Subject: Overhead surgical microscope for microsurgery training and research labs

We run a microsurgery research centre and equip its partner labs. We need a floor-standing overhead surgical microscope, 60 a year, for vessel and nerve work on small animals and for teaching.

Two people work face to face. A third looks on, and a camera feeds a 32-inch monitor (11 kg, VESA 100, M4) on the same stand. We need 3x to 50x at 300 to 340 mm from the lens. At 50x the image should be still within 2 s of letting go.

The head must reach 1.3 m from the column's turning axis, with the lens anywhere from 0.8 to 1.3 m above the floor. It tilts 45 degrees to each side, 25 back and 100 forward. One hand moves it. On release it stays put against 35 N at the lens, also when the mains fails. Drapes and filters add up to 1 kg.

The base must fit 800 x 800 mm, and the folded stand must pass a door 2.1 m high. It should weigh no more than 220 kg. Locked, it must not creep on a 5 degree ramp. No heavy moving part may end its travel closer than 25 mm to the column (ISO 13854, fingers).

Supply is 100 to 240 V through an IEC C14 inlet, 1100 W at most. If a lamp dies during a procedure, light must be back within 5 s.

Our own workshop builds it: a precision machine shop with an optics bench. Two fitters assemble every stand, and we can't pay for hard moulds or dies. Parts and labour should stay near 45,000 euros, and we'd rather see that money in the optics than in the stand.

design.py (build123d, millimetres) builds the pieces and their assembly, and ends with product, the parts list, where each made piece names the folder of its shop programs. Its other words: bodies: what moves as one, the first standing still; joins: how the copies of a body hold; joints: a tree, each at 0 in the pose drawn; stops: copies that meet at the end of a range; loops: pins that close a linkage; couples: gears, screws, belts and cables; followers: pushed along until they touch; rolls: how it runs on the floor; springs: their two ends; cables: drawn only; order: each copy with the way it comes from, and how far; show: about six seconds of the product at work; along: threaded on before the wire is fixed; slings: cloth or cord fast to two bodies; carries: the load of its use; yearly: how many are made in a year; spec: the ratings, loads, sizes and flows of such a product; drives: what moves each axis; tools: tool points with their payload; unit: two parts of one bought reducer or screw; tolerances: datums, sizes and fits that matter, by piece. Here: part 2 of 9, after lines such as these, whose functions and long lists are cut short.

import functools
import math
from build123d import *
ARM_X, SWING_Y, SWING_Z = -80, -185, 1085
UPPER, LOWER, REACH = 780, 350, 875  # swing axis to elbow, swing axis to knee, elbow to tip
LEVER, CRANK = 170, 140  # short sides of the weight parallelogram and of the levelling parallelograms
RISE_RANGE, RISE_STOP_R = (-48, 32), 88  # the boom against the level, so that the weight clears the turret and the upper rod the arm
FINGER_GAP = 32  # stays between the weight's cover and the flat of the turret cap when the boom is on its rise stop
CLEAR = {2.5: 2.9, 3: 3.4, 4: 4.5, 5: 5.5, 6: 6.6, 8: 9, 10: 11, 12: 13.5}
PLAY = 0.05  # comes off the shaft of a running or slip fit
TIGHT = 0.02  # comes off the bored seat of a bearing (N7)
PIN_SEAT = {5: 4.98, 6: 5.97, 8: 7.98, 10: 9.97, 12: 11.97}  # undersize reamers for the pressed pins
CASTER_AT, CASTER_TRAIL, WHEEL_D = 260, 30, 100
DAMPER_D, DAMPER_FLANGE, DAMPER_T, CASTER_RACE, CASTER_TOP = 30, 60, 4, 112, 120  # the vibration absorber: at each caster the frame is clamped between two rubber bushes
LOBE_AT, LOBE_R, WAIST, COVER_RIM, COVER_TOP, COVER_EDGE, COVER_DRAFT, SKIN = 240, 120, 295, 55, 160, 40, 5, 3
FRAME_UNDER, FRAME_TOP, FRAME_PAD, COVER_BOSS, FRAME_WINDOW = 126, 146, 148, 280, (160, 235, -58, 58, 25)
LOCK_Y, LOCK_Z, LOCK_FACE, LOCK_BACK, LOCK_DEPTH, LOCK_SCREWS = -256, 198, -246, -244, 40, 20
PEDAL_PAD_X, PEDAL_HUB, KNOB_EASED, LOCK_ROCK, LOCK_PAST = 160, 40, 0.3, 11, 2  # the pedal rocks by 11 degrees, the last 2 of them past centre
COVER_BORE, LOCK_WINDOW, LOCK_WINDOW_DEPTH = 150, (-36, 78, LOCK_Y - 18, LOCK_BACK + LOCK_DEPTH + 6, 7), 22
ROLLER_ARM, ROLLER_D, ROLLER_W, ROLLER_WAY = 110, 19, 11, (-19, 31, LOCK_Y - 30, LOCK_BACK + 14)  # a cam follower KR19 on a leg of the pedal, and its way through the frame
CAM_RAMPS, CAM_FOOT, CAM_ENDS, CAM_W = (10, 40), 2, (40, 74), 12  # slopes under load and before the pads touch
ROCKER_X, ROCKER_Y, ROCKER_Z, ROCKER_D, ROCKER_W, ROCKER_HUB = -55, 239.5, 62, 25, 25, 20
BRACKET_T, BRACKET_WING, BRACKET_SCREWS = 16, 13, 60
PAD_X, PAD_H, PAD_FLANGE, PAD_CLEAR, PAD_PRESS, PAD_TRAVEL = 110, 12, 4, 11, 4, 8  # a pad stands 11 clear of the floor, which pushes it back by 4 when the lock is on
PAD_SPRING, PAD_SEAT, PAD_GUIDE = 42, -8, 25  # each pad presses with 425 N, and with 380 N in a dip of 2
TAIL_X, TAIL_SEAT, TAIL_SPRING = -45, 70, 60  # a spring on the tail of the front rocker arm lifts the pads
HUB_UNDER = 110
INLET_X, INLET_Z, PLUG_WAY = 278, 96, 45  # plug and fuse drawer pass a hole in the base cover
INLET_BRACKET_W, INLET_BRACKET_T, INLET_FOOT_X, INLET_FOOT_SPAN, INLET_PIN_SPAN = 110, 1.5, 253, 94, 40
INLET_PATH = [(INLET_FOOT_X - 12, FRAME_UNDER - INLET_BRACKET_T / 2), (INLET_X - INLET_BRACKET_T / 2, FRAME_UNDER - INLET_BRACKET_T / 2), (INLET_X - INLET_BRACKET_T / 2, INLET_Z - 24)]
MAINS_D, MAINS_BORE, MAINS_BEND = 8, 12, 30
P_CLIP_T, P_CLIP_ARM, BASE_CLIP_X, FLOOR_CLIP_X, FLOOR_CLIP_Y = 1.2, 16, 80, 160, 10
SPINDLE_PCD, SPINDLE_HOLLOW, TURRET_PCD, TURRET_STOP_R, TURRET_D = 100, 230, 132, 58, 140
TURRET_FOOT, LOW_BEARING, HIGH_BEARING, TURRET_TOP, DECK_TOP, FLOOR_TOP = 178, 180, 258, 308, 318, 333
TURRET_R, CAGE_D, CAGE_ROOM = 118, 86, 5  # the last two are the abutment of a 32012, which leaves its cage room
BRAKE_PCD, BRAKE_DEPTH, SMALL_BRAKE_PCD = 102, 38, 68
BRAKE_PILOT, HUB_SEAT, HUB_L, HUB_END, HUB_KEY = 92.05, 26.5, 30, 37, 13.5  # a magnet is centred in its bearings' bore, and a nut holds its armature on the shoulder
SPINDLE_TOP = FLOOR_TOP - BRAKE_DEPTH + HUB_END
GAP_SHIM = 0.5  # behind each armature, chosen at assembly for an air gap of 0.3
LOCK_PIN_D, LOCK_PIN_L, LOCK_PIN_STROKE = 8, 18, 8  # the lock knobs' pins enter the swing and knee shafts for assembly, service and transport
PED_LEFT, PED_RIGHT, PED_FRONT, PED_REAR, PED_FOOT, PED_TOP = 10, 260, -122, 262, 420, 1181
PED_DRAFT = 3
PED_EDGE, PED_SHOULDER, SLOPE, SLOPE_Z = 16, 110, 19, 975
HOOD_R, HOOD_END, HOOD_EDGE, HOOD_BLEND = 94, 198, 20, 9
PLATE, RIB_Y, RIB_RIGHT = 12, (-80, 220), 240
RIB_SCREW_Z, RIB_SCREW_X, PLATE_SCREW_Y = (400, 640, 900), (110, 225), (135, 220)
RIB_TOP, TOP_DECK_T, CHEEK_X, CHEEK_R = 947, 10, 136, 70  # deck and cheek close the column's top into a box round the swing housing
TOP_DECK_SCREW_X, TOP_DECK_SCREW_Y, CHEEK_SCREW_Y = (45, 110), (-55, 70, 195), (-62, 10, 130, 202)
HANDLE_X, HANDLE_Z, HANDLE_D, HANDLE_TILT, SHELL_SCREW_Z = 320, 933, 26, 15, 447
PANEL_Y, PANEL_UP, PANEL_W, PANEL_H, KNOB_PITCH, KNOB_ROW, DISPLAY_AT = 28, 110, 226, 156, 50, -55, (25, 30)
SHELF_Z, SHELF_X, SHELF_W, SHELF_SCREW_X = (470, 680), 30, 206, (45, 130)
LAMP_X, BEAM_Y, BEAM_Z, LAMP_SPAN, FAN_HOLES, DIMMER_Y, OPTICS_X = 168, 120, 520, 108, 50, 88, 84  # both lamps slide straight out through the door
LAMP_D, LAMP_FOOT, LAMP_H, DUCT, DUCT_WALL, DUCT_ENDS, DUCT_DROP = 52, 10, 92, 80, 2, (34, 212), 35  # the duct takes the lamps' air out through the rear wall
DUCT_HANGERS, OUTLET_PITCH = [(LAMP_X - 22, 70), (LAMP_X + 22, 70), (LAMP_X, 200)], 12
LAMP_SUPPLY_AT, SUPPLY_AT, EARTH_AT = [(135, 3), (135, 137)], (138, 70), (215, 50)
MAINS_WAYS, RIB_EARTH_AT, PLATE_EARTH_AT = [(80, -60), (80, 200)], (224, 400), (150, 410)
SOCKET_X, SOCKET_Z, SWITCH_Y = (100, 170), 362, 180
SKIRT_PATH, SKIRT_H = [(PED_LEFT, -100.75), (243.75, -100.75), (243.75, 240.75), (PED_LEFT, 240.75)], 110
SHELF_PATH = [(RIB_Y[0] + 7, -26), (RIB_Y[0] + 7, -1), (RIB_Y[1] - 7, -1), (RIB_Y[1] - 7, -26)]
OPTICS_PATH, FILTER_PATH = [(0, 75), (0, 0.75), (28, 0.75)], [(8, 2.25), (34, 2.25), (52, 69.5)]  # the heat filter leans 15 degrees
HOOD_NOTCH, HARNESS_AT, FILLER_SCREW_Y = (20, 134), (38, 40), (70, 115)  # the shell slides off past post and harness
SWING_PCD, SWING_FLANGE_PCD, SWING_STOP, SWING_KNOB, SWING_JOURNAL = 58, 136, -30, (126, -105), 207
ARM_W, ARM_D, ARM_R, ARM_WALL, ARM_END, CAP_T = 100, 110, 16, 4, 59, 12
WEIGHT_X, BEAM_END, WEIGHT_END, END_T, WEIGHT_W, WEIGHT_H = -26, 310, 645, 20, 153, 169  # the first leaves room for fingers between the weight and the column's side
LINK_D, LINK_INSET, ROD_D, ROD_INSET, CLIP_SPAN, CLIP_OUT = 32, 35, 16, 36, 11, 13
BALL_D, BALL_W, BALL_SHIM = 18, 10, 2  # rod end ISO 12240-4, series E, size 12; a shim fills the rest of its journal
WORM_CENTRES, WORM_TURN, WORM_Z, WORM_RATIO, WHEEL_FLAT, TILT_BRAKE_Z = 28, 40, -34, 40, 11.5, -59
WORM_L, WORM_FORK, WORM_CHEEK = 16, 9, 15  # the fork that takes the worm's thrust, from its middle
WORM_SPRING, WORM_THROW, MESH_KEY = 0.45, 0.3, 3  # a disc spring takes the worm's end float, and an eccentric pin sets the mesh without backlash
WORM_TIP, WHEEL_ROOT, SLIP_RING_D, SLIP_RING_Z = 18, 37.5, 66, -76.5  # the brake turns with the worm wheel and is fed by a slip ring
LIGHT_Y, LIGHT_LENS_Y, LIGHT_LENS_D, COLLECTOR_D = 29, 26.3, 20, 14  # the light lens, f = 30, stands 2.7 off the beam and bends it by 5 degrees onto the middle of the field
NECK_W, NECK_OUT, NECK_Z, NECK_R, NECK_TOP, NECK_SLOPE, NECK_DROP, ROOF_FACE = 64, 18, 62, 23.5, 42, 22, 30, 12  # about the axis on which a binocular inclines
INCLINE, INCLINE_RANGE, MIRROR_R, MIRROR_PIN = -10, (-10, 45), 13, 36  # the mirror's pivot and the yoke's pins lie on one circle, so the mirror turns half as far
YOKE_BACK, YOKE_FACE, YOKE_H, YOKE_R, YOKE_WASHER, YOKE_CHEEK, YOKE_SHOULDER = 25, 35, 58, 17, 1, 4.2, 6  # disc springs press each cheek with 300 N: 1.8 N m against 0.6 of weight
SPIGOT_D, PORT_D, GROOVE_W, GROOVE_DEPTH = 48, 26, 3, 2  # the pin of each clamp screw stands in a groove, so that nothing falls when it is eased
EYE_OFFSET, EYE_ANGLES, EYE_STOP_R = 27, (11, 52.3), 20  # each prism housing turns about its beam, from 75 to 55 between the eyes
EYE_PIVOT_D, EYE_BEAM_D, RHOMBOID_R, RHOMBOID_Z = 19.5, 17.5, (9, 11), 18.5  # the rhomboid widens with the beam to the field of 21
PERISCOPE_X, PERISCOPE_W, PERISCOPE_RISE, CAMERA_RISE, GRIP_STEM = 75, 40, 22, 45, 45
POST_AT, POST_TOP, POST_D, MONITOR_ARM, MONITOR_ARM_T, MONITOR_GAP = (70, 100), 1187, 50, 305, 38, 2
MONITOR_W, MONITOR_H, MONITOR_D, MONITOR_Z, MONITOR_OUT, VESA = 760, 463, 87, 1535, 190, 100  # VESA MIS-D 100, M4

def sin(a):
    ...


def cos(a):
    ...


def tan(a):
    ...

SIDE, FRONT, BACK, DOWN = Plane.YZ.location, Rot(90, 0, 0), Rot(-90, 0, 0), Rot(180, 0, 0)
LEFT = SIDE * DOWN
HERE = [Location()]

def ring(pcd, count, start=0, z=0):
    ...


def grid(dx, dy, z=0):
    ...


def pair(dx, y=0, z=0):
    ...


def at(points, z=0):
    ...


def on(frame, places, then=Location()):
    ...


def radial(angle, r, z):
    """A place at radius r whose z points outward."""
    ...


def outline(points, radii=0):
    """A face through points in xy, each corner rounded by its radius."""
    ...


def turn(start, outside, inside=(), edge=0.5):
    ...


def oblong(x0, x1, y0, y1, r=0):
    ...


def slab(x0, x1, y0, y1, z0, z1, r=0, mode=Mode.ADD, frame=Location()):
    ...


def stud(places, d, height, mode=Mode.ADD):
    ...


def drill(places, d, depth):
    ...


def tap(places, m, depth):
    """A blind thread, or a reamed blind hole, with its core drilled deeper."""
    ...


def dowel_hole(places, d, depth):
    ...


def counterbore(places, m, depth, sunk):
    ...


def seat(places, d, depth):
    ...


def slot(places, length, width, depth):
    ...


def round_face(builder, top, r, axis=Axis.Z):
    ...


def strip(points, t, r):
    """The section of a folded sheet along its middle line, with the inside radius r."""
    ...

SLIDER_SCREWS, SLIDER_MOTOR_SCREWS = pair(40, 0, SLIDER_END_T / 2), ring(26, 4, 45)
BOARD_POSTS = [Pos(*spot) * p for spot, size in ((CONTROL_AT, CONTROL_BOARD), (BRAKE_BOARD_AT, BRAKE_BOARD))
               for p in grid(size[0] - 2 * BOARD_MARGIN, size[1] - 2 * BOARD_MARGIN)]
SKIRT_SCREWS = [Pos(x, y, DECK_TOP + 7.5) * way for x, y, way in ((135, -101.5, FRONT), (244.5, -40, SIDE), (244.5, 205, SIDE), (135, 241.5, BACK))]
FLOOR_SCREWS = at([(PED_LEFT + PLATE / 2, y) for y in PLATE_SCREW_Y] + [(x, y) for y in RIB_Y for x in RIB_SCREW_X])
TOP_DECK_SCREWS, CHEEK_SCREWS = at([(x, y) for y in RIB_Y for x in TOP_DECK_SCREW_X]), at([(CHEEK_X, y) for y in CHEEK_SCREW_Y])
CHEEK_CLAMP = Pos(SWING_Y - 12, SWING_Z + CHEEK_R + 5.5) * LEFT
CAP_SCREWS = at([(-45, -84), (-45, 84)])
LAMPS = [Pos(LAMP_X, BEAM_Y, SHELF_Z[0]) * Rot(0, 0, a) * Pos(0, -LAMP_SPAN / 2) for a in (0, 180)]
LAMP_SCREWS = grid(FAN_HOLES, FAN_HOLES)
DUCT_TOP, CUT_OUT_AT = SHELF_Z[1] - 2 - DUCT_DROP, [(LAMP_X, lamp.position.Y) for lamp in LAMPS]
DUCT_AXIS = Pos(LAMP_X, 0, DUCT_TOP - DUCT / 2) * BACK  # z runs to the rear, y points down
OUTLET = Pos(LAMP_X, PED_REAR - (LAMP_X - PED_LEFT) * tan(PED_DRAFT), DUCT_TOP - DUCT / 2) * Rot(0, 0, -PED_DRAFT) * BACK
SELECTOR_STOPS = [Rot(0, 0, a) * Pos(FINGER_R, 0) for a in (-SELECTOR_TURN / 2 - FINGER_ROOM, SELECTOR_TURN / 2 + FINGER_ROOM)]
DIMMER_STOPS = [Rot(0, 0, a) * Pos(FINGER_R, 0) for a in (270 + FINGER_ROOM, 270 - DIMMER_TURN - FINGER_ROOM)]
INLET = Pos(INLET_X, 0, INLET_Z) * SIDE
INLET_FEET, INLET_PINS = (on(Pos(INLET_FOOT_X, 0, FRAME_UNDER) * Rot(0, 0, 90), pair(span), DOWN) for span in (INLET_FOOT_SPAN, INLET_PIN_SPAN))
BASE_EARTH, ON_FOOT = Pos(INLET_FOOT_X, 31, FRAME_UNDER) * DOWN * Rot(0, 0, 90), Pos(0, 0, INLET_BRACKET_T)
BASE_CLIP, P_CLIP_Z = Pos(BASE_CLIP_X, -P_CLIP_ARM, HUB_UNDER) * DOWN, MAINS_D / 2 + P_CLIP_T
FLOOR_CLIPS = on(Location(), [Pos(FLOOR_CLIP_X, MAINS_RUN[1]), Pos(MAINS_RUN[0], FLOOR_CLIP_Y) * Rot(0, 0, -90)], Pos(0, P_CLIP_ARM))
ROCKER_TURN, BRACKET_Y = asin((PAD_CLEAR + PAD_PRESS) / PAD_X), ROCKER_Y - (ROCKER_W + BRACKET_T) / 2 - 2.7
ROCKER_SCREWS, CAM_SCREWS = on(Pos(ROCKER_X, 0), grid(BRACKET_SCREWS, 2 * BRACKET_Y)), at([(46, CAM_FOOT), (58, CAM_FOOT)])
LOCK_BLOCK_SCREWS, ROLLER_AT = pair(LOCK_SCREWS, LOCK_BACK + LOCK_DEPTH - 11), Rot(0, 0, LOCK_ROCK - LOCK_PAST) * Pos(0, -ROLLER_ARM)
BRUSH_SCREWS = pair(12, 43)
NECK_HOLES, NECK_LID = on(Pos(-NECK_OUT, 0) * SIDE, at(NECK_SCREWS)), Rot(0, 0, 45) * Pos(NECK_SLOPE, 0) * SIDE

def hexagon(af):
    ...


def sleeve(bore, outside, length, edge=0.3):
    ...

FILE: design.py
@functools.cache
def make_star_knob():
    with BuildPart() as p:
        turn(0, [(20, 10), (42, 22)], edge=1.5)
        drill(ring(50, 6, 0, 22), 16, 22)
        drill([DOWN], 8, 17)
    return p.part


@functools.cache
def hand_screw(m, length, d, high):
    with BuildPart() as p:
        turn(-length, [(m, 0), (0.6 * d, 0.3 * high), (d, high)], edge=0.1 * m)
        drill(ring(1.1 * d, 8, 0, high), 0.2 * d, high)
    return p.part


@functools.cache
def pin_screw(m, length, d, high, tip_d, tip_l):
    """A hand screw that ends in a plain pin."""
    with BuildPart() as p:
        turn(-length, [(tip_d, tip_l - length), (m, 0), (0.6 * d, 0.3 * high), (d, high)], edge=0.1 * m)
        drill(ring(1.1 * d, 8, 0, high), 0.2 * d, high)
    return p.part


@functools.cache
def make_clamp_lever():
    with BuildPart() as p:
        turn(-12, [(6, 0), (13, 14)])
        extrude(Pos(0, 3, 0) * FRONT * outline([(-4, 7), (4, 7), (26, 24), (26, 31), (-4, 14)], 1.5), 6)
    return p.part


@functools.cache
def make_rod_end():
    with BuildPart() as p:
        turn(-4, [(34, 4)], edge=1)
        Sphere(BALL_D / 2 + PLAY, mode=Mode.SUBTRACT)
        stud([Pos(0, 15) * BACK], 12, 39)
    return p.part


@functools.cache
def make_rod_end_ball():
    with BuildPart() as p:
        Sphere(BALL_D / 2)
        Box(BALL_D, BALL_D, BALL_W, mode=Mode.INTERSECT)
        Hole(6)
    return p.part


@functools.cache
def make_insert():
    with BuildPart() as p:
        turn(-4, [(4, 0)], [(3, 0)], 0)
    return p.part


@functools.cache
def make_ball_knob():
    with BuildPart() as p:
        with Locations((0, 0, -6)):
            Sphere(20)
        drill(HERE, HANDLE_D + 0.1, 30)
    return p.part


@functools.cache
def make_tilt_motor():
    with BuildPart() as p:
        turn(-60, [(22, -20)], [(0, -28), (6 + PLAY, -20)])
    return p.part


@functools.cache
def make_trim_motor():
    with BuildPart() as p:
        turn(-78, [(32, 0)], [(0, -10), (6 + PLAY, 0)])
    return p.part


@functools.cache
def motor_shaft(d, start, end, flat):
    with BuildPart() as p:
        turn(start, [(d, end)], edge=0.2)
        slab(d / 2 - 0.5, d, -d, d, flat, end, mode=Mode.SUBTRACT)
    return p.part


@functools.cache
def make_worm():
    with BuildPart() as p:
        half = WORM_L / 2
        turn(-half, [(WORM_TIP, half)], [(6 + PLAY, half)])
        slab(2.5 + PLAY / 2, 4, -2, 2, -half, half)
    return p.part


@functools.cache
def make_disc_spring():  # drawn as it lies pressed, 0.2 into what it bears on
    with BuildPart() as p:
        revolve(Plane.XZ * outline([(6.25, 0), (6.25, 0.35), (3.1, WORM_SPRING + 0.2), (3.1, WORM_SPRING - 0.15)]), Axis.Z)
    return p.part


@functools.cache
def make_worm_wheel():
    with BuildPart() as p:
        turn(0, [(WHEEL_ROOT, 10)], [(26, 10)], 0.3)
        slab(WHEEL_FLAT, 14, -7, 7, 0, 10)
    return p.part


@functools.cache
def make_brush_block():
    with BuildPart() as p:
        slab(-10, 10, 37, 49, 0, 22, 1)
        for z in (11, 17):
            slab(-2, 2, SLIP_RING_D / 2, 37, z, z + 3)
        drill(on(Location(), BRUSH_SCREWS, DOWN), 3, 8)
    return p.part


@functools.cache
def make_grommet(wall=ARM_WALL):
    with BuildPart() as p:
        turn(-wall - 1.5, [(14, -wall), (12, 0), (16, 1.5)], [(6, 1.5)], 0.4)
    return p.part


@functools.cache
def make_earth_lug():
    with BuildPart() as p:
        slab(-4, 4, -4, 4, 0, 0.8, 4)
        slab(-2, 2, 0, 9, 0, 0.8)
        stud([Pos(0, 8, 2.5) * BACK], 5, 9)
        drill([Pos(0, 0, 0.8)], 4.3, 0.8)
    return p.part


@functools.cache
def make_micro_motor():
    with BuildPart() as p:
        turn(-28, [(12, 0), (8, 6)], [(0, -4), (3 + PLAY, 6)], 0.3)
    return p.part


@functools.cache
def make_shift_motor():
    with BuildPart() as p:
        turn(-40, [(16, 0), (10, 8)], [(0, -4), (6 + PLAY, 8)], 0.3)
    return p.part


@functools.cache
def barrel_nut(length, height, bore):
    with BuildPart() as p:
        turn(0, [(10 - PLAY, length)], edge=0.3)
        drill([Pos(5, 0, height) * SIDE], bore, 10)
    return p.part


@functools.cache
def make_lead_screw():
    with BuildPart() as p:
        turn(BEAM_END + 1, [(12, BEAM_END + END_T), (15.8, WEIGHT_END - END_T), (12, WEIGHT_END - END_T + 7)])
        drill([Pos(0, 0, BEAM_END + 1) * DOWN], 6, 15)
        slab(2.5, 4, -2, 2, BEAM_END + 2, BEAM_END + 16)
    return p.part


@functools.cache
def make_lead_nut():
    with BuildPart() as p:
        turn(-30, [(26, 0), (48, 8)], [(16, 8)])
        drill(ring(38, 3, 90, 8), CLEAR[5], 8)
    return p.part


@functools.cache
def make_slider_motor():
    with BuildPart() as p:
        turn(-2, [(16 - PLAY, 0), (32, 56)], [(10 + PLAY, 8), (0, 56)])
        drill(on(DOWN, SLIDER_MOTOR_SCREWS), 3, 7)
    return p.part


@functools.cache
def flanged_bush(bore, outside, length, flange, thick):
    with BuildPart() as p:
        turn(-length, [(outside, 0), (flange, thick)], [(bore, thick)], 0.3)
    return p.part


@functools.cache
def make_supply():
    with BuildPart() as p:
        slab(-50, 50, -105, 105, 0, 2, 4)
        slab(-50, 50, -90, 90, 2, 42, 2)
        drill(grid(80, 196, 2), CLEAR[4], 2)
    return p.part


@functools.cache
def make_lamp_supply():
    with BuildPart() as p:
        slab(-95, 95, -55, 55, 0, 70, 3)
        slot([Pos(0, y, 70) for y in range(-40, 41, 16)], 150, 5, 2)
        drill(on(DOWN, grid(160, 80)), 4, 8)
    return p.part


@functools.cache
def make_lamp_holder():
    with BuildPart() as p:
        slab(-42, 42, -32, 32, 0, 20, 3)
        slab(-42, 42, -LAMP_D / 2, LAMP_D / 2, LAMP_FOOT, 20, mode=Mode.SUBTRACT)
        slab(-38, 38, -22, 22, 0, LAMP_FOOT, 2, Mode.SUBTRACT)
        drill(on(DOWN, LAMP_SCREWS), 4, LAMP_FOOT)
    return p.part


@functools.cache
def make_lamp():
    with BuildPart() as p:
        slab(-40, 40, -LAMP_D / 2, LAMP_D / 2, LAMP_FOOT, LAMP_H, 2)
        for x in (-35, -28, -21, 21, 28, 35):  # 1300 mm2 between the fins pass the fan's 8 litres a second
            slab(x - 2.5, x + 2.5, -22, 22, LAMP_FOOT, LAMP_H, mode=Mode.SUBTRACT)
        stud([Pos(0, LAMP_D / 2, BEAM_Z - SHELF_Z[0]) * BACK], 34, 6)
    return p.part


@functools.cache
def make_fan():
    with BuildPart() as p:
        slab(-30, 30, -30, 30, 0, 25, 4)
        drill([Pos(0, 0, 25)], 57, 25)
        stud(HERE, 26, 22)
        for a in range(0, 360, 45):
            slab(11, 29.5, -1, 1, 0, 18, frame=Rot(0, 0, a))
        drill(on(Pos(0, 0, 25), LAMP_SCREWS), CLEAR[4], 25)
    return p.part


@functools.cache
def make_duct_plug():
    half, inner = DUCT / 2, DUCT / 2 - DUCT_WALL - PLAY
    with BuildPart() as p:
        slab(-half, half, -half, half, -3, 0, 3)
        slab(-inner, inner, -inner, inner, 0, 8, 1)
        slab(2 - inner, inner - 2, 2 - inner, inner - 2, 0, 8, mode=Mode.SUBTRACT)
    return p.part


@functools.cache
def make_duct_hanger():
    with BuildPart() as p:
        extrude(hexagon(7), DUCT_DROP)
        stud([Pos(0, 0, -8)], 4, 8)
        drill([Pos(0, 0, DUCT_DROP)], 4, 9)
    return p.part


@functools.cache
def make_inlet():  # IEC 60320 C14 with fuse drawer, filter and terminal cover
    with BuildPart() as p:
        slab(-25, 25, -17, 17, 0, 3, 3)
        slab(-14, 14, -15, 15, -70, 0, 2)
        slab(-12.5, 12.5, -13.5, 13.5, -68.5, -42, 0, Mode.SUBTRACT)
        drill([Pos(0, 0, -68.5)], MAINS_D, 1.5)
        drill([Pos(9, 0, -68.5)], 3, 1.5)
        slab(-12, 12, -8, 10, -14, 3, 2, Mode.SUBTRACT)
        drill(pair(40, 0, 3), CLEAR[3], 3)
    return p.part


@functools.cache
def make_p_clip():  # about its screw; the lead runs along x
    band = 9
    eye = Pos(-band / 2, -P_CLIP_ARM, P_CLIP_Z) * SIDE
    with BuildPart() as p:
        slab(-band / 2, band / 2, -P_CLIP_ARM, 5, 0, 2 * P_CLIP_T)
        stud([eye], 2 * P_CLIP_Z, band)
        stud([eye], MAINS_D, band, Mode.SUBTRACT)
        drill([Pos(0, 0, 2 * P_CLIP_T)], CLEAR[4], 2 * P_CLIP_T)
    return p.part


@functools.cache
def make_rocker_switch():
    with BuildPart() as p:
        slab(-15, 15, -11, 11, -19, 0)
        for x, y in ((-6, -6), (6, -6), (-6, 6), (6, 6)):
            slab(x - 0.4, x + 0.4, y - 3.15, y + 3.15, -27, -19)
        slab(-16.5, 16.5, -12.5, 12.5, 0, 2)
        for side in (-1, 1):  # catches behind the skirt
            extrude(FRONT * outline([(15 * side, -1.55), (15.6 * side, -1.55), (15 * side, -7)]), 4, both=True)
        extrude(Pos(0, 9) * FRONT * outline([(-12, 2), (12, 2), (12, 7), (-12, 3)]), 18)
    return p.part


@functools.cache
def make_socket():
    with BuildPart() as p:
        turn(-10, [(16, 0), (22, 3), (19, 26), (13, 40)], edge=0.8)
    return p.part


@functools.cache
def make_socket_nut():
    with BuildPart() as p:
        extrude(hexagon(19), 3)
        stud(HERE, 16, 3, Mode.SUBTRACT)
    return p.part


@functools.cache
def hinge_leaf(way):
    """One leaf of a small hinge whose pin stands 4 above its face; way 1 is the leaf on the wall, which carries the pin."""
    lift = 0 if way > 0 else 2
    with BuildPart() as p:
        slab(*sorted((way * 4.2, way * 14)), -14, 14, lift, lift + 2, 1)
        for y0, y1 in ((-14, -6), (6, 14)) if way > 0 else ((-5.9, 5.9),):
            stud([Pos(0, y0, 4) * BACK], 7, y1 - y0)
            slab(*sorted((way * 1, way * 5)), y0, y1, lift + 0.8, lift + 2)
        stud([Pos(0, -14, 4) * BACK], 3 if way > 0 else 3 + PLAY, 28, Mode.ADD if way > 0 else Mode.SUBTRACT)
        drill(at([(way * 9, -8), (way * 9, 8)], lift + 2), CLEAR[3], 2)
    return p.part


@functools.cache
def make_keypad():
    with BuildPart() as p:
        slab(-PANEL_W / 2 + 3, PANEL_W / 2 - 3, -PANEL_H / 2 + 3, PANEL_H / 2 - 3, 0, 0.8, 4)
        for x, y in [(x, y) for y in (52, 22, -12) for x in (-85, -55, -10, 60, 88)] + [(25, -12), (-88, -52)]:
            slab(x - 10, x + 10, y - 9, y + 9, 0.8, 1.6, 3)
        slab(-14, 14, -14, 14, 0, 0.8, 1, Mode.SUBTRACT, Pos(*DISPLAY_AT))
        drill([Pos(10 + k * KNOB_PITCH, KNOB_ROW, 0.8) for k in (-1, 0, 1)], 17, 0.8)
    return p.part


@functools.cache
def make_foot_switch():
    with BuildPart() as p:
        slab(-90, 90, 0, 310, 0, 34, 14)
        round_face(p, True, 8)
        slab(-60, 60, 22, 235, 26, 34, 4, Mode.SUBTRACT)
        extrude(Pos(-60, 0) * SIDE * outline([(90, 26), (160, 26), (150, 40), (122, 54), (100, 40)], [0, 0, 6, 12, 6]), 120)
        stud(on(Pos(0, 118), grid(152, 184, 32)), 20, 9)
        slab(-26, 26, 242, 294, 32, 34, 5, Mode.SUBTRACT)
    return p.part


@functools.cache
def make_foot_rocker():
    with BuildPart() as p:
        extrude(Pos(-58, 0) * SIDE * outline([(-32, 0), (32, 0), (32, 14), (-32, 10)], [0, 0, 3, 3]), 116)
    return p.part


@functools.cache
def make_monitor():
    with BuildPart() as p:
        slab(-MONITOR_W / 2, MONITOR_W / 2, -MONITOR_H / 2, MONITOR_H / 2, MONITOR_D - 34, MONITOR_D, 20)
        round_face(p, False, 10)
        extrude(Pos(0, 0, MONITOR_D - 34) * outline([(-320, -195), (320, -195), (320, 195), (-320, 195)], 70), 34 - MONITOR_D, taper=35)
        slab(7 - MONITOR_W / 2, MONITOR_W / 2 - 7, 7 - MONITOR_H / 2, MONITOR_H / 2 - 7, MONITOR_D - 3, MONITOR_D, 14, Mode.SUBTRACT)
        drill(on(DOWN, grid(VESA, VESA)), 4, 10)
    return p.part


@functools.cache
def make_bezel():
    with BuildPart() as p:
        slab(7 - MONITOR_W / 2, MONITOR_W / 2 - 7, 7 - MONITOR_H / 2, MONITOR_H / 2 - 7, 0, 3, 14)
        slab(-349, 349, -192, 200, 0, 3, mode=Mode.SUBTRACT)
    return p.part


@functools.cache
def make_eyepiece():  # 10x, field number 21, for a 30 mm sleeve
    with BuildPart() as p:
        turn(-12, [(30 - PLAY, 0), (37, 12), (35, 15), (37, 28), (42, 45)], [(22, -8), (0, 38), (27, 45)], 1)
    return p.part


def objective_blank(inset, z0, z1, notched=True):
    """The outline of the cut lens, 0.2 larger; the light lens lies in its notch."""
    with BuildPart(mode=Mode.PRIVATE) as p:
        stud([Pos(0, 0, z0)], 72.4 - 2 * inset, z1 - z0)
        slab(-40, 40, -25.2 + inset, 19.2 - inset, z0, z1, mode=Mode.INTERSECT)
        if notched:
            stud([Pos(0, LIGHT_LENS_Y, z0)], LIGHT_LENS_D + 3 + 2 * inset, z1 - z0, Mode.SUBTRACT)
        fillet(p.edges().filter_by(Axis.Z).filter_by(lambda e: abs(e.center().Y) > 10), 5)
    return p.part


@functools.cache
def make_objective_lens():
    return objective_blank(0.2, 0, 12)


@functools.cache
def make_roof_prism():  # about its fold; the light passes the faces toward -x and -y
    with BuildPart() as p:
        slab(-ROOF_FACE, 8, -ROOF_FACE, 8, -9, 9)
        for side in (1, -1):
            split(bisect_by=Plane((0, 0, 0), z_dir=(cos(45), sin(45), side)), keep=Keep.BOTTOM)
    return p.part


@functools.cache
def make_rhomboid():
    high = 2 * RHOMBOID_R[1]
    with BuildPart() as p:
        extrude(eye_outline(*RHOMBOID_R), high, dir=(0, 0, 1))
        extrude(FRONT * outline([(-high / 2, 0), (EYE_OFFSET - high / 2, 0), (EYE_OFFSET + high / 2, high), (high / 2, high)]), high, both=True, mode=Mode.INTERSECT)
    return p.part


@functools.cache
def make_viewer_splitter():
    with BuildPart() as p:
        stud(HERE, 38 - PLAY, 25)
        slab(-20, 20, -8, 8, 0, 25, mode=Mode.INTERSECT)
    return p.part


@functools.cache
def make_bellows():  # as it lies stretched from the neck's cover to the yoke
    on_cover = [(NECK_LID * Pos(x, 0, 1.65)).position for x in (15, 9)]
    on_yoke = [(Rot(0, 0, INCLINE) * Pos(YOKE_BACK - 0.15, y)).position for y in (SPIGOT_D / 2 + 0.5, YOKE_H / 2)]
    with BuildPart() as p:
        extrude(strip([(point.X, point.Y) for point in on_cover + on_yoke], 0.3, 0.3), NECK_W / 2, both=True)
    return p.part


@functools.cache
def collet_knob(d, high):  # for a 4 mm shaft
    with BuildPart() as p:
        turn(0, [(0.6 * d, 0.3 * high), (d, high)], [(4, high - 1), (0, high)], 0.4)
        drill(ring(1.1 * d, 8, 0, high), 0.2 * d, high)
    return p.part


@functools.cache
def make_shoulder_screw():
    with BuildPart() as p:
        turn(-YOKE_SHOULDER - 8, [(5, -YOKE_SHOULDER), (6 - PLAY, 0), (10, 3)], edge=0.2)
        extrude(Pos(0, 0, 0.5) * hexagon(3), 3, mode=Mode.SUBTRACT)
    return p.part


@functools.cache
def make_camera_adapter():  # ends in a C-mount, 1"-32
    with BuildPart() as p:
        extrude(Pos(-17, 0) * SIDE * outline([(-15, 0), (CAMERA_RISE - 12, 0), (CAMERA_RISE + 18, 30), (CAMERA_RISE + 18, 36), (-15, 36)], 2), 34)
        slab(-13, 13, -10, 16, 36, 70, 3)
        stud([Pos(0, CAMERA_RISE, 36)], 30, 22)
        stud([Pos(0, CAMERA_RISE, 58)], 25.4, 4)
        drill([DOWN], 26, 8)
        drill([Pos(-17, 0, 4) * LEFT], 4, 5)
    return p.part


@functools.cache
def make_camera():
    with BuildPart() as p:
        slab(-16, 16, -16, 16, 0, 42, 4)
        stud([Pos(0, 0, 42)], 12, 16)
        drill([DOWN], 25.4, 6)
    return p.part


@functools.cache
def make_dial_knob():
    with BuildPart() as p:
        turn(0, [(16, 14)], [(5.95, 11), (0, 14)], 1)
        drill(ring(17.5, 10, 0, 14), 3, 11)
    return p.part


@functools.cache
def make_cable_clip():
    with BuildPart() as p:
        extrude(outline([(-8.5, -9.5), (8.5, -9.5), (13.5, CLIP_OUT + 7), (-13.5, CLIP_OUT + 7)], [8, 8, 6, 6]), 10, both=True)
        drill([Pos(0, 0, 10)], ROD_D, 20)
        drill(pair(CLIP_SPAN, CLIP_OUT, 10), 10.2, 20)
    return p.part

# ---- Base
def lobed(r, waist, z):
    """Four lobes of radius r over the casters, joined by hollow arcs."""
    c = LOBE_AT
    hollow_r = (c * c + (waist - c) ** 2 - r * r) / (2 * (r + c - waist))
    t = Vector(c, c) + (Vector(0, waist + hollow_r) - Vector(c, c)).normalized() * r
    quarter = [Edge.make_three_point_arc((t.Y, t.X), (c + r * cos(45), c + r * sin(45)), t), Edge.make_three_point_arc(t, (0, waist), (-t.X, t.Y))]
    return Pos(0, 0, z) * Wire([e.rotate(Axis.Z, a) for a in range(0, 360, 90) for e in quarter])


@functools.cache
def base_casting(stock=0):
    with BuildPart() as p:
        add(Solid.make_loft([lobed(49, 271, FRAME_UNDER), lobed(50, 272, FRAME_TOP)], ruled=True))
        revolve(Plane.XZ * outline([(0, HUB_UNDER), (90, HUB_UNDER), (104, FRAME_UNDER), (120, FRAME_UNDER), (120, FRAME_UNDER + 2), (0, FRAME_UNDER + 2)], [0, 8, 8, 0, 0, 0]), Axis.Z)
        add([spot * Solid.make_cone(DAMPER_FLANGE / 2 + 2, DAMPER_FLANGE / 2 + 3, FRAME_TOP - FRAME_UNDER) for spot in grid(2 * CASTER_AT, 2 * CASTER_AT, FRAME_UNDER)])
        add(Pos(0, 0, FRAME_TOP) * Solid.make_cone(72, 72 - (FRAME_PAD + stock - FRAME_TOP) / 5, FRAME_PAD + stock - FRAME_TOP))
        extrude(Pos(0, 0, FRAME_TOP) * outline([(-32, LOCK_Y - 14), (74, LOCK_Y - 14), (74, LOCK_BACK + LOCK_DEPTH + 2), (-32, LOCK_BACK + LOCK_DEPTH + 2)], 5), FRAME_PAD + stock - FRAME_TOP, taper=10)
        high = COVER_TOP - SKIN + stock - FRAME_TOP
        add([spot * Solid.make_cone(14, 14 - high / 10, high) for spot in grid(COVER_BOSS, COVER_BOSS, FRAME_TOP)])
        deck = p.faces().filter_by(Axis.Z).filter_by_position(Axis.Z, FRAME_TOP - 0.1, FRAME_TOP + 0.1)[0]
        fillet([edge for foot in deck.inner_wires() for edge in foot.edges()], 2)
        for a in (0, 180):  # between the arms that carry the casters
            extrude(Rot(0, 0, a) * Pos(0, 0, FRAME_UNDER) * oblong(*FRAME_WINDOW), FRAME_TOP - FRAME_UNDER, taper=3, mode=Mode.SUBTRACT)
        for rise in (FRAME_UNDER - FRAME_TOP, FRAME_PAD + stock - FRAME_TOP):  # the roller's way, with draft to both sides of the parting
            extrude(Pos(0, 0, FRAME_TOP) * oblong(*ROLLER_WAY, 6.5), rise, taper=-3, mode=Mode.SUBTRACT)
    return p.part


def make_base_frame():
    with BuildPart() as p:
        add(base_casting())
        seat([Pos(0, 0, FRAME_PAD)], 70, 5)
        tap(ring(SPINDLE_PCD, 6, 0, FRAME_PAD), 10, 22)
        tap(on(Pos(0, 0, FRAME_PAD), LOCK_BLOCK_SCREWS), 8, 15)
        tap(grid(COVER_BOSS, COVER_BOSS, COVER_TOP - SKIN), 5, 12)
        drill(grid(2 * CASTER_AT, 2 * CASTER_AT, FRAME_TOP), DAMPER_D, 30)
        tap(on(Pos(0, 0, FRAME_UNDER), ROCKER_SCREWS, DOWN), 8, 14)
        drill([Pos(ROCKER_X + TAIL_X, -ROCKER_Y, FRAME_UNDER) * DOWN], 17, TAIL_SEAT + TAIL_SPRING - FRAME_UNDER)
        drill([Pos(0, 0, FRAME_PAD)], MAINS_BORE, FRAME_PAD - HUB_UNDER)
        tap([*INLET_FEET, BASE_EARTH, BASE_CLIP], 4, 11)
        dowel_hole(INLET_PINS, 3, 5)
    return p.part

def make_inlet_bracket():
    flat = FRONT.inverse()
    with BuildPart() as p:
        extrude(strip(INLET_PATH, INLET_BRACKET_T, INLET_BRACKET_T), INLET_BRACKET_W / 2, both=True)
        slab(-14.2, 14.2, -15.2, 15.2, -INLET_BRACKET_T, 0, 2, Mode.SUBTRACT, flat * INLET)  # for the IEC 60320 C14 inlet
        drill(on(flat * INLET, pair(40)), CLEAR[3], INLET_BRACKET_T)
        drill(on(flat, [*INLET_FEET, BASE_EARTH], ON_FOOT), CLEAR[4], INLET_BRACKET_T)
        drill(on(flat, INLET_PINS, ON_FOOT), 3.3, INLET_BRACKET_T)
    return p.part


@functools.cache
def base_skin(inset, foot):
    centre = COVER_TOP - COVER_EDGE
    back = (centre + COVER_EDGE * sin(COVER_DRAFT) - COVER_RIM) * tan(COVER_DRAFT) + COVER_EDGE * cos(COVER_DRAFT)
    r = COVER_EDGE - inset
    edge = [lobed(LOBE_R - back + r * cos(a), WAIST - back + r * cos(a), centre + r * sin(a)) for a in range(COVER_DRAFT, 91, 17)]
    lean = (foot - COVER_RIM) * tan(COVER_DRAFT) + inset / cos(COVER_DRAFT)
    return Solid.make_loft([lobed(LOBE_R - lean, WAIST - lean, foot), edge[0]], ruled=True) + Solid.make_loft(edge)


def make_base_cover():
    with BuildPart() as p:
        add(base_skin(0, COVER_RIM))
        add(base_skin(SKIN, COVER_RIM - 10), mode=Mode.SUBTRACT)
        drill([Pos(0, 0, COVER_TOP)], COVER_BORE, 10)
        drill(grid(COVER_BOSS, COVER_BOSS, COVER_TOP), CLEAR[5], 10)
        extrude(Pos(0, 0, COVER_TOP) * oblong(*LOCK_WINDOW), -LOCK_WINDOW_DEPTH, mode=Mode.SUBTRACT)
        stud([INLET], PLUG_WAY, WAIST - INLET_X, Mode.SUBTRACT)
    return p.part


def make_lock_block():
    right, back, under, top = 72, LOCK_BACK + LOCK_DEPTH, LOCK_Z - 12, LOCK_Z + 22
    stop = LOCK_Z - (12 + right * sin(LOCK_ROCK)) / cos(LOCK_ROCK)  # the pedal meets this edge when locked
    with BuildPart() as p:
        slab(-30, right, LOCK_Y - 12, back, FRAME_PAD, stop)
        slab(-30, -20, LOCK_Y - 12, LOCK_BACK - 13, stop, under)  # the pedal rests on this when free
        slab(-30, 30, LOCK_BACK, back, stop, top)
        slab(-30, right, LOCK_Y - 12, back, FRAME_PAD, top, 2, Mode.INTERSECT)
        slab(-19, 26, LOCK_Y - 20, LOCK_BACK, FRAME_PAD, top, 4.5, Mode.SUBTRACT)  # the way of the pedal's leg
        counterbore(on(Pos(0, 0, top), LOCK_BLOCK_SCREWS), 8, 80, 24)
        tap([Pos(0, LOCK_BACK, LOCK_Z) * FRONT], 12, 18)
    return p.part


def make_lock_pedal():
    end = PEDAL_PAD_X + 30
    with BuildPart() as p:
        extrude(outline([(-end, 12), (-end, 2), (-80, -12), (80, -12), (end, 2), (end, 12)], [4, 4, 100, 100, 4, 4]), 20)
        extrude(ROLLER_AT * outline([(-10, -10), (10, -10), (15, ROLLER_ARM), (-15, ROLLER_ARM)], [9, 9, 0, 0]), 20)
        stud(HERE, PEDAL_HUB, 20)
        drill([Pos(0, 0, 20)], 20, 20)
        drill([ROLLER_AT * Pos(0, 0, 20)], 8, 20)
    return p.part


def make_pedal_stud():
    with BuildPart() as p:
        shoulder = LOCK_FACE - LOCK_BACK
        turn(shoulder - 15, [(12, shoulder - 3), (9.4, shoulder), (16 - PLAY, 19.5), (6, 21.5), (8, 34)])
    return p.part


def make_pedal_pad():
    with BuildPart() as p:
        slab(-30, 30, -14, 14, -3, 5, 14)
        round_face(p, True, 3)
        slab(-31, 31, -10.2, 10.2, -3, 0, mode=Mode.SUBTRACT)
    return p.part


def make_lock_cam():  # as it lies when the lock is on: the roller has passed the crest and stands on the level land
    pivot, (loaded, free), (left, right) = Vector(-ROCKER_X, LOCK_Z - ROCKER_Z), CAM_RAMPS, CAM_ENDS
    crest = pivot - Vector(0, ROLLER_ARM * cos(LOCK_PAST) + ROLLER_D / 2)
    rest = (pivot + ROLLER_AT.position).rotate(Axis.Z, -ROCKER_TURN) - Vector(sin(free), cos(free)) * (ROLLER_D / 2)  # where the roller touches when the lock is off
    knee = (rest.Y - crest.Y + (rest.X - crest.X) * tan(free)) / (tan(free) - tan(loaded))
    with BuildPart() as p:
        corners = [(left, CAM_FOOT), (right, CAM_FOOT), (right, rest.Y - (right - rest.X) * tan(free)), crest + Vector(knee, -knee * tan(loaded)), crest, (left, crest.Y)]
        extrude(outline(corners, [0, 0, 1, 6, 10, 1]), CAM_W / 2, both=True)
        tap(on(Location(), CAM_SCREWS, FRONT), 5, 9.5)
    return p.part


def make_pad_stem():  # its shoulder ends the pad's travel
    foot = -PAD_SPRING - PAD_FLANGE
    with BuildPart() as p:
        turn(foot, [(36, -PAD_SPRING), (18, -PAD_TRAVEL), (12 - PLAY, PAD_GUIDE)])
        tap([Pos(0, 0, foot) * DOWN, Pos(0, 0, PAD_GUIDE)], 8, 20)
    return p.part


def make_damper_cap():  # it seats on the washer, which sets the squeeze of both bushes
    top = FRAME_TOP + DAMPER_T + 5
    with BuildPart() as p:
        turn(FRAME_UNDER - DAMPER_T, [(20, FRAME_TOP + DAMPER_T), (DAMPER_FLANGE, top)])
        drill([Pos(0, 0, top)], 12, top - FRAME_UNDER + DAMPER_T)
        drill(pair(40, 0, top), 5, 5)  # for a pin spanner
    return p.part


def make_damper_washer():
    return sleeve(12.5, DAMPER_FLANGE, FRAME_UNDER - DAMPER_T - CASTER_TOP, 0)


def make_rocker_shaft():
    half = ROCKER_W / 2 + ROCKER_Y
    with BuildPart() as p:
        stud([Pos(0, 0, -half)], ROCKER_D, 2 * half)
        drill([Pos(0, ROCKER_D / 2, z) * BACK for z in (-ROCKER_Y, ROCKER_Y)], 8, ROCKER_D)
    return p.part


def make_rocker_bracket():
    top, under, wing = FRAME_UNDER - ROCKER_Z, FRAME_UNDER - ROCKER_Z - BRACKET_WING, BRACKET_SCREWS / 2 + 9
    with BuildPart() as p:
        r = ROCKER_HUB
        corners = [(-r, -r), (r, -r), (r, under), (wing, under), (wing, top), (-wing, top), (-wing, under), (-r, under)]
        extrude(outline(corners, [19, 19, 4, 2, 0, 0, 2, 4]), BRACKET_T / 2, both=True)
        seat([Pos(0, 0, BRACKET_T / 2)], 30, BRACKET_T)
        drill(on(Pos(0, top), pair(BRACKET_SCREWS), BACK), CLEAR[8], BRACKET_WING)
    return p.part


def make_rocker_arm():  # it lies level when the lock is on
    r, free, top = ROCKER_HUB, Rot(0, 0, -ROCKER_TURN), PAD_SEAT + PAD_GUIDE
    with BuildPart() as p:
        tail = [(free * Pos(x, y)).position for x, y in ((TAIL_X + 13, 14), (TAIL_X - 13, 14), (TAIL_X - 13, 0))]
        corners = [(-16, -r), (PAD_X - 36, -r), (PAD_X - 18, PAD_SEAT), (PAD_X + 16, PAD_SEAT), (PAD_X + 16, top), (PAD_X - 16, top), (PAD_X - 16, CAM_FOOT),
                   (30, CAM_FOOT), (15, r), (-15, r), *tail]
        extrude(outline(corners, [16, 10, 6, 2, 2, 2, 5, 10, 10, 6, 6, 2, 4]), ROCKER_W / 2, both=True)
        seat([Pos(0, 0, ROCKER_W / 2)], ROCKER_D + PLAY, ROCKER_W)
        drill([Pos(0, r) * BACK], 8, 2 * r)
        drill([Pos(PAD_X, top) * BACK], 16, PAD_GUIDE)
        drill(on(Location(), CAM_SCREWS, BACK), CLEAR[5], CAM_FOOT + r)
        drill([free * Pos(TAIL_X, 14) * BACK], 17, ROCKER_Z + 14 - TAIL_SEAT)
    return p.part


# ---- Column swivel
def keyway(frame, d, width, depth, length):
    """A DIN 6885 pocket on the +x side of a shaft, about the frame's height."""
    slot([frame * Pos(d / 2, 0, 0) * SIDE * Rot(0, 0, 90)], length, width, depth)


def lock_pin_way(place):
    tap([place], 10, 28)
    drill([place], LOCK_PIN_D + 0.5, 40)


def lock_pin_hole(place):
    drill([place], LOCK_PIN_D + 0.2, LOCK_PIN_STROKE)


def spindle_blank():
    journal = FLOOR_TOP - BRAKE_DEPTH
    with BuildPart() as p:
        turn(FRAME_PAD - 4, [(70 - PLAY, FRAME_PAD), (TURRET_D, 166), (70, LOW_BEARING), (60, LOW_BEARING + 24), (56, HIGH_BEARING - 3), (50, journal - GAP_SHIM), (25, journal + HUB_SEAT), (20, journal + HUB_END)],
             [(25, SPINDLE_HOLLOW), (0, journal + HUB_END)])
        counterbore(ring(SPINDLE_PCD, 6, 0, 166), 10, 18, 11)
        drill([Pos(0, TURRET_STOP_R, 166)], PIN_SEAT[10], 18)
        keyway(Pos(0, 0, journal + HUB_KEY), 25, 8, 4, 22)
    return p.part


def make_spindle():  # the mains lead rises through it
    with BuildPart() as p:
        add(spindle_blank())
        seat([Pos(0, 0, SPINDLE_TOP)], MAINS_BORE, SPINDLE_TOP - SPINDLE_HOLLOW)
    return p.part


def make_turret():
    with BuildPart() as p:
        turn(TURRET_FOOT, [(TURRET_D, TURRET_TOP - 26), (150, TURRET_TOP)], [(95 - TIGHT, LOW_BEARING + 23), (CAGE_D, LOW_BEARING + 23 + CAGE_ROOM), (72, HIGH_BEARING), (80 - TIGHT, HIGH_BEARING + 20), (BRAKE_PILOT, TURRET_TOP)])
        tap(ring(TURRET_PCD, 6, 0, TURRET_TOP), 8, 18)
        dowel_hole([Pos(0, -TURRET_STOP_R, TURRET_FOOT) * DOWN], PIN_SEAT[10], 14)
    return p.part


def make_turret_deck():
    thick = DECK_TOP - TURRET_TOP
    with BuildPart() as p:
        stud(HERE, 2 * TURRET_R - 6.6, thick)
        drill([Pos(0, 0, thick)], 94, thick)
        drill(ring(TURRET_PCD, 6, 0, thick), CLEAR[8], thick)
        drill(on(Pos(0, 0, thick), CAP_SCREWS), 4, thick)
        tap([radial(a, TURRET_R - 3.3, thick / 2) for a in (60, 180, 300)], 4, 10)
    return p.part


def make_turret_skirt():
    with BuildPart() as p:
        turn(COVER_TOP + 8, [(2 * TURRET_R, DECK_TOP)], [(2 * TURRET_R - 6, DECK_TOP)], 0)
        drill([radial(a, TURRET_R, (DECK_TOP + TURRET_TOP) / 2) for a in (60, 180, 300)], CLEAR[4], 5)
    return p.part


def make_turret_cap():
    high, edge, side = 68, 52, PED_LEFT - 1
    flat = Pos(0, SWING_Y, SWING_Z - DECK_TOP) * Rot(-RISE_RANGE[1], 0, 0) * Pos(0, WEIGHT_END, -LOWER - WEIGHT_H / 2 - 1.5 - FINGER_GAP)
    with BuildPart() as p:
        revolve(Plane.XZ * outline([(0, 0), (TURRET_R, 0), (TURRET_R, high), (0, high)], [0, 0, edge, 0]), Axis.Z)
        slab(-TURRET_R, side - SKIN, -TURRET_R, TURRET_R, 0, high, mode=Mode.SUBTRACT, frame=flat)  # room for fingers under the weight; a wall stays over the main plate's arch
        with BuildPart(mode=Mode.SUBTRACT):
            revolve(Plane.XZ * outline([(0, 0), (TURRET_R - SKIN, 0), (TURRET_R - SKIN, high - SKIN), (0, high - SKIN)], [0, 0, edge - SKIN, 0]), Axis.Z)
            split(bisect_by=Plane(flat).offset(-SKIN), keep=Keep.BOTTOM)
            stud(CAP_SCREWS, 15, high, Mode.SUBTRACT)
        slab(side, 200, -200, 200, 0, high, mode=Mode.SUBTRACT)
        counterbore(on(Pos(0, 0, high), CAP_SCREWS), 4, high, high - 4)
    return p.part


# ---- Column frame
def make_floor_plate():
    thick = FLOOR_TOP - DECK_TOP
    with BuildPart() as p:
        slab(PED_LEFT, 243, -100, 240, 0, thick, 14)
        stud(HERE, 160, thick)
        drill([Pos(0, 0, thick)], 92.5, thick)
        drill(ring(TURRET_PCD, 6, 0, thick), CLEAR[8], thick)
        drill(ring(BRAKE_PCD, 4, 45, thick), 4, thick)
        drill(on(Pos(0, 0, thick), FLOOR_SCREWS), CLEAR[6], thick)
        drill(on(Pos(*SUPPLY_AT), grid(80, 196, thick)) + [Pos(*EARTH_AT, thick)] + on(Pos(0, 0, thick), FLOOR_CLIPS), 4, thick)
        tap(on(Pos(0, 0, -DECK_TOP), SKIRT_SCREWS, Pos(0, 0, -1.5)), 4, 10)
    return p.part


PLATE_INSET = SKIN + PLATE * tan(PED_DRAFT) + 0.4
PLATE_TOP = SWING_Z + HOOD_R - PLATE_INSET
FILLER_SCREWS = at([(PED_LEFT + PLATE / 2, y) for y in FILLER_SCREW_Y], PLATE_TOP + 8.5)


def make_main_plate():
    inset = PLATE_INSET
    front, rear, top, step, r = PED_FRONT + inset, PED_REAR - inset, PLATE_TOP, DECK_TOP + SKIRT_H + 8, HOOD_R - inset
    with BuildPart() as p:
        extrude(outline([(-100, FLOOR_TOP), (-80, FLOOR_TOP), (-80, 384), (80, 384), (80, FLOOR_TOP), (240, FLOOR_TOP), (240, step), (rear, step), (rear, top),
                         (SWING_Y, top), (SWING_Y, SWING_Z - r), (front, SWING_Z - r), (front, step), (-100, step)],
                        [0, 0, 10, 10, 0, 0, 6, 3, PED_SHOULDER - SKIN + 1, 0, 0, 11, 3, 6]), PLATE)
        stud([Pos(SWING_Y, SWING_Z)], 2 * r, PLATE)
        inner = Pos(0, 0, PLATE)
        drill([inner * Pos(SWING_Y, SWING_Z)], 112.5, PLATE)
        drill(on(inner * Pos(SWING_Y, SWING_Z), ring(SWING_FLANGE_PCD, 6)), 8, PLATE)
        drill(at([(y, z) for y in RIB_Y for z in RIB_SCREW_Z], PLATE), CLEAR[6], PLATE)
        drill(on(inner * Pos(POST_AT[1], 1090), grid(52, 76) + HERE), CLEAR[8], PLATE)
        drill(at([(y, RIB_TOP + TOP_DECK_T / 2) for y in TOP_DECK_SCREW_Y], PLATE), CLEAR[5], PLATE)
        drill(on(inner, BOARD_POSTS), 3, PLATE)
        drill([inner * Pos(*PLATE_EARTH_AT)], 4, PLATE)
        tap([Pos(y, FLOOR_TOP, PLATE / 2) * FRONT for y in PLATE_SCREW_Y], 6, 14)
        tap([Pos(y, top, PLATE / 2) * BACK for y in FILLER_SCREW_Y], 4, 9)
        drill([Pos(SWING_Y + CRANK, SWING_Z) * DOWN], 8, PLATE)
        drill([Pos(SWING_Y + CRANK, SWING_Z) * DOWN], 12, 2.5)
    return p.part


def make_rib_plate():
    left, tab, top = PED_LEFT + PLATE, PED_RIGHT - SKIN, RIB_TOP
    with BuildPart() as p:
        extrude(outline([(left, FLOOR_TOP), (RIB_RIGHT, FLOOR_TOP), (RIB_RIGHT, SHELL_SCREW_Z - 12), (tab, SHELL_SCREW_Z - 12), (tab, SHELL_SCREW_Z + 12), (RIB_RIGHT, SHELL_SCREW_Z + 12),
                         (RIB_RIGHT, HANDLE_Z - 16), (tab, HANDLE_Z - 16), (tab, top), (left, top)], [0, 2, 6, 2, 2, 6, 6, 2, 2, 0]), PLATE)
        for low, high in ((SOCKET_Z - 10, 435), (490, 648), (705, 910)):
            slab(56, 212, low, high, 0, PLATE, 14, Mode.SUBTRACT)
        tap([Pos(left, z, PLATE / 2) * LEFT for z in RIB_SCREW_Z], 6, 16)
        tap([Pos(x, FLOOR_TOP, PLATE / 2) * FRONT for x in RIB_SCREW_X], 6, 13)
        tap([Pos(x, top, PLATE / 2) * BACK for x in TOP_DECK_SCREW_X], 6, 17)
        tap([Pos(tab, HANDLE_Z, PLATE / 2) * SIDE], 6, 18)
        tap([Pos(tab, SHELL_SCREW_Z, PLATE / 2) * SIDE], 4, 12)
        drill([Pos(*RIB_EARTH_AT, PLATE)], 4, PLATE)
        drill(at([(x, z - 15) for z in SHELF_Z for x in SHELF_SCREW_X], PLATE), 5, PLATE)
    return p.part


def make_top_deck():
    left, top = PED_LEFT + PLATE, Pos(0, 0, TOP_DECK_T)
    with BuildPart() as p:
        slab(left, CHEEK_X + 12, RIB_Y[0] - PLATE / 2, RIB_Y[1] + PLATE / 2, 0, TOP_DECK_T, 3)
        for y0, y1 in ((-56, 88), (112, 190)):
            slab(left + 20, CHEEK_X - 18, y0, y1, 0, TOP_DECK_T, 12, Mode.SUBTRACT)
        drill(on(top, TOP_DECK_SCREWS + CHEEK_SCREWS), CLEAR[6], TOP_DECK_T)
        tap([Pos(left, y, TOP_DECK_T / 2) * LEFT for y in TOP_DECK_SCREW_Y], 5, 15)
    return p.part


def make_cheek():
    foot, front, rear, lug = RIB_TOP + TOP_DECK_T, RIB_Y[0] - PLATE / 2, RIB_Y[1] + PLATE / 2, SWING_Z + CHEEK_R + 11
    with BuildPart() as p:
        extrude(outline([(front, foot), (rear, foot), (rear, foot + 26), (SWING_Y + 40, lug), (SWING_Y - 12, lug), (SWING_Y - 12, SWING_Z - CHEEK_R + 4), (front, SWING_Z - CHEEK_R + 4)],
                        [0, 0, 8, 30, 2, 0, 16]), PLATE / 2, both=True)
        stud([Pos(SWING_Y, SWING_Z, -PLATE / 2)], 2 * CHEEK_R, PLATE)
        seat([Pos(SWING_Y, SWING_Z, PLATE / 2)], 112.1, PLATE)
        extrude(outline([(-68, foot + 26), (150, foot + 26), (-98, foot + 146), (-98, foot + 86), (-68, foot + 76)], [10, 10, 10, 10, 10]), PLATE, both=True, mode=Mode.SUBTRACT)
        slab(SWING_Y - 2, SWING_Y + 2, SWING_Z, lug, -PLATE, PLATE, mode=Mode.SUBTRACT)
        tap([CHEEK_CLAMP], 5, 32)
        drill([CHEEK_CLAMP], CLEAR[5], 12)
        tap([Pos(y, foot) * FRONT for y in CHEEK_SCREW_Y], 6, 17)
    return p.part


def shelf():
    extrude(Pos(0, 0, SHELF_X) * strip(SHELF_PATH, 2, 2), SHELF_W)
    drill([Pos(RIB_Y[0] + 6, -15, x) * LEFT for x in SHELF_SCREW_X] + [Pos(RIB_Y[1] - 6, -15, x) * SIDE for x in SHELF_SCREW_X], CLEAR[5], 2)
    slab(58, 82, SHELF_X + 4, SHELF_X + 46, -2, 0, 4, Mode.SUBTRACT, Plane((0, -2, 0), (1, 0, 0), (0, -1, 0)).location)  # way of the 24 V leads
    drill(on_shelf(at(MAINS_WAYS)), 12, 2)


def on_shelf(places):
    """Places given from above, on a shelf's top."""
    return [Pos(p.position.Y, 0, p.position.X) * BACK for p in places]


def make_lamp_shelf():
    with BuildPart() as p:
        shelf()
        drill(on_shelf(LAMPS), 58, 2)
        drill(on_shelf([lamp * spot for lamp in LAMPS for spot in LAMP_SCREWS]), CLEAR[4], 2)
        drill(on_shelf([Pos(LAMP_X, BEAM_Y)]), 8.2, 2)
        drill(on_shelf(on(Pos(LAMP_X, BEAM_Y), SELECTOR_STOPS)), CLEAR[3], 2)
        drill(on_shelf(at([(OPTICS_X + 17, BEAM_Y + 15), (OPTICS_X + 17, BEAM_Y)])), CLEAR[4], 2)
    return p.part


def make_supply_shelf():
    with BuildPart() as p:
        shelf()
        drill(on_shelf([Pos(*spot) * q for spot in LAMP_SUPPLY_AT for q in grid(160, 80)] + at(DUCT_HANGERS)), CLEAR[4], 2)
    return p.part


def duct_section(inset=0):
    half = DUCT / 2 - inset
    return oblong(-half, half, -half, half, max(3 - inset, 1))


def make_duct():
    half = DUCT / 2
    with BuildPart() as p:
        extrude(Pos(0, 0, DUCT_ENDS[0]) * (duct_section() - duct_section(DUCT_WALL)), DUCT_ENDS[1] - DUCT_ENDS[0])
        for _, y in CUT_OUT_AT:
            slab(-36.5, 36.5, -22, 22, -DUCT_WALL, 0, 4.5, Mode.SUBTRACT, Pos(0, half, y) * BACK)
        drill([Pos(x - LAMP_X, -half, y) * FRONT for x, y in DUCT_HANGERS + CUT_OUT_AT], CLEAR[4], DUCT_WALL)
    return p.part


def make_duct_outlet():  # it ends just short of the shell, round the vents
    mouth = DUCT_AXIS.inverse() * OUTLET * Pos(0, 0, -SKIN - 0.5)
    with BuildPart() as p:
        extrude(Pos(0, 0, DUCT_ENDS[1] - 6) * duct_section(DUCT_WALL + 0.2), 6)
        extrude(Pos(0, 0, DUCT_ENDS[1]) * duct_section(), 45)
        split(bisect_by=Plane(mouth), keep=Keep.BOTTOM)
        extrude(Pos(0, 0, DUCT_ENDS[1] - 6) * duct_section(2 * DUCT_WALL), 55, mode=Mode.SUBTRACT)
    return p.part


def make_optics_bracket():
    beam = BEAM_Z - SHELF_Z[0]
    with BuildPart() as p:
        extrude(strip(OPTICS_PATH, 1.5, 1.5), 75)
        drill([Pos(-0.75, beam, 25) * LEFT], 16.2, 1.5)
        drill([Pos(-0.75, beam, 25 + BEAM_Y - DIMMER_Y) * LEFT], 8.2, 1.5)
        drill([Pos(-0.75, beam + stop.position.Y, 25 + BEAM_Y - DIMMER_Y - stop.position.X) * LEFT for stop in DIMMER_STOPS], CLEAR[3], 1.5)
        drill(BRACKET_HOLES, CLEAR[4], 3)
    return p.part


BRACKET_HOLES = [Pos(17, 3, z) * BACK for z in (10, 25)]
FILTER_LEAN = math.degrees(math.atan2(FILTER_PATH[2][0] - FILTER_PATH[1][0], FILTER_PATH[2][1] - FILTER_PATH[1][1]))
FILTER = Pos(*FILTER_PATH[1], 25) * Rot(0, 0, -FILTER_LEAN) * Pos(0.75, 49.5) * SIDE


def make_filter_bracket():
    with BuildPart() as p:
        extrude(strip(FILTER_PATH, 1.5, 1.5), 44)
        drill([FILTER], 22, 1.5)
        drill(BRACKET_HOLES, CLEAR[4], 3)
    return p.part


def make_dimmer_disc():
    with BuildPart() as p:
        stud(HERE, 90, 1)
        drill([Pos(0, 0, 1)], 8.1, 1)
        drill(pair(14, 0, 1), CLEAR[2.5], 1)
        drill([Pos(BEAM_Y - DIMMER_Y, 0, 1)], 16, 1)
        for step, d in enumerate((3.6, 3.2, 2.7, 2.2, 1.7, 1.2), 1):
            drill(on(Rot(0, 0, 50 * step) * Pos(BEAM_Y - DIMMER_Y, 0, 1), HERE + ring(10, 6)), d, 1)
    return p.part
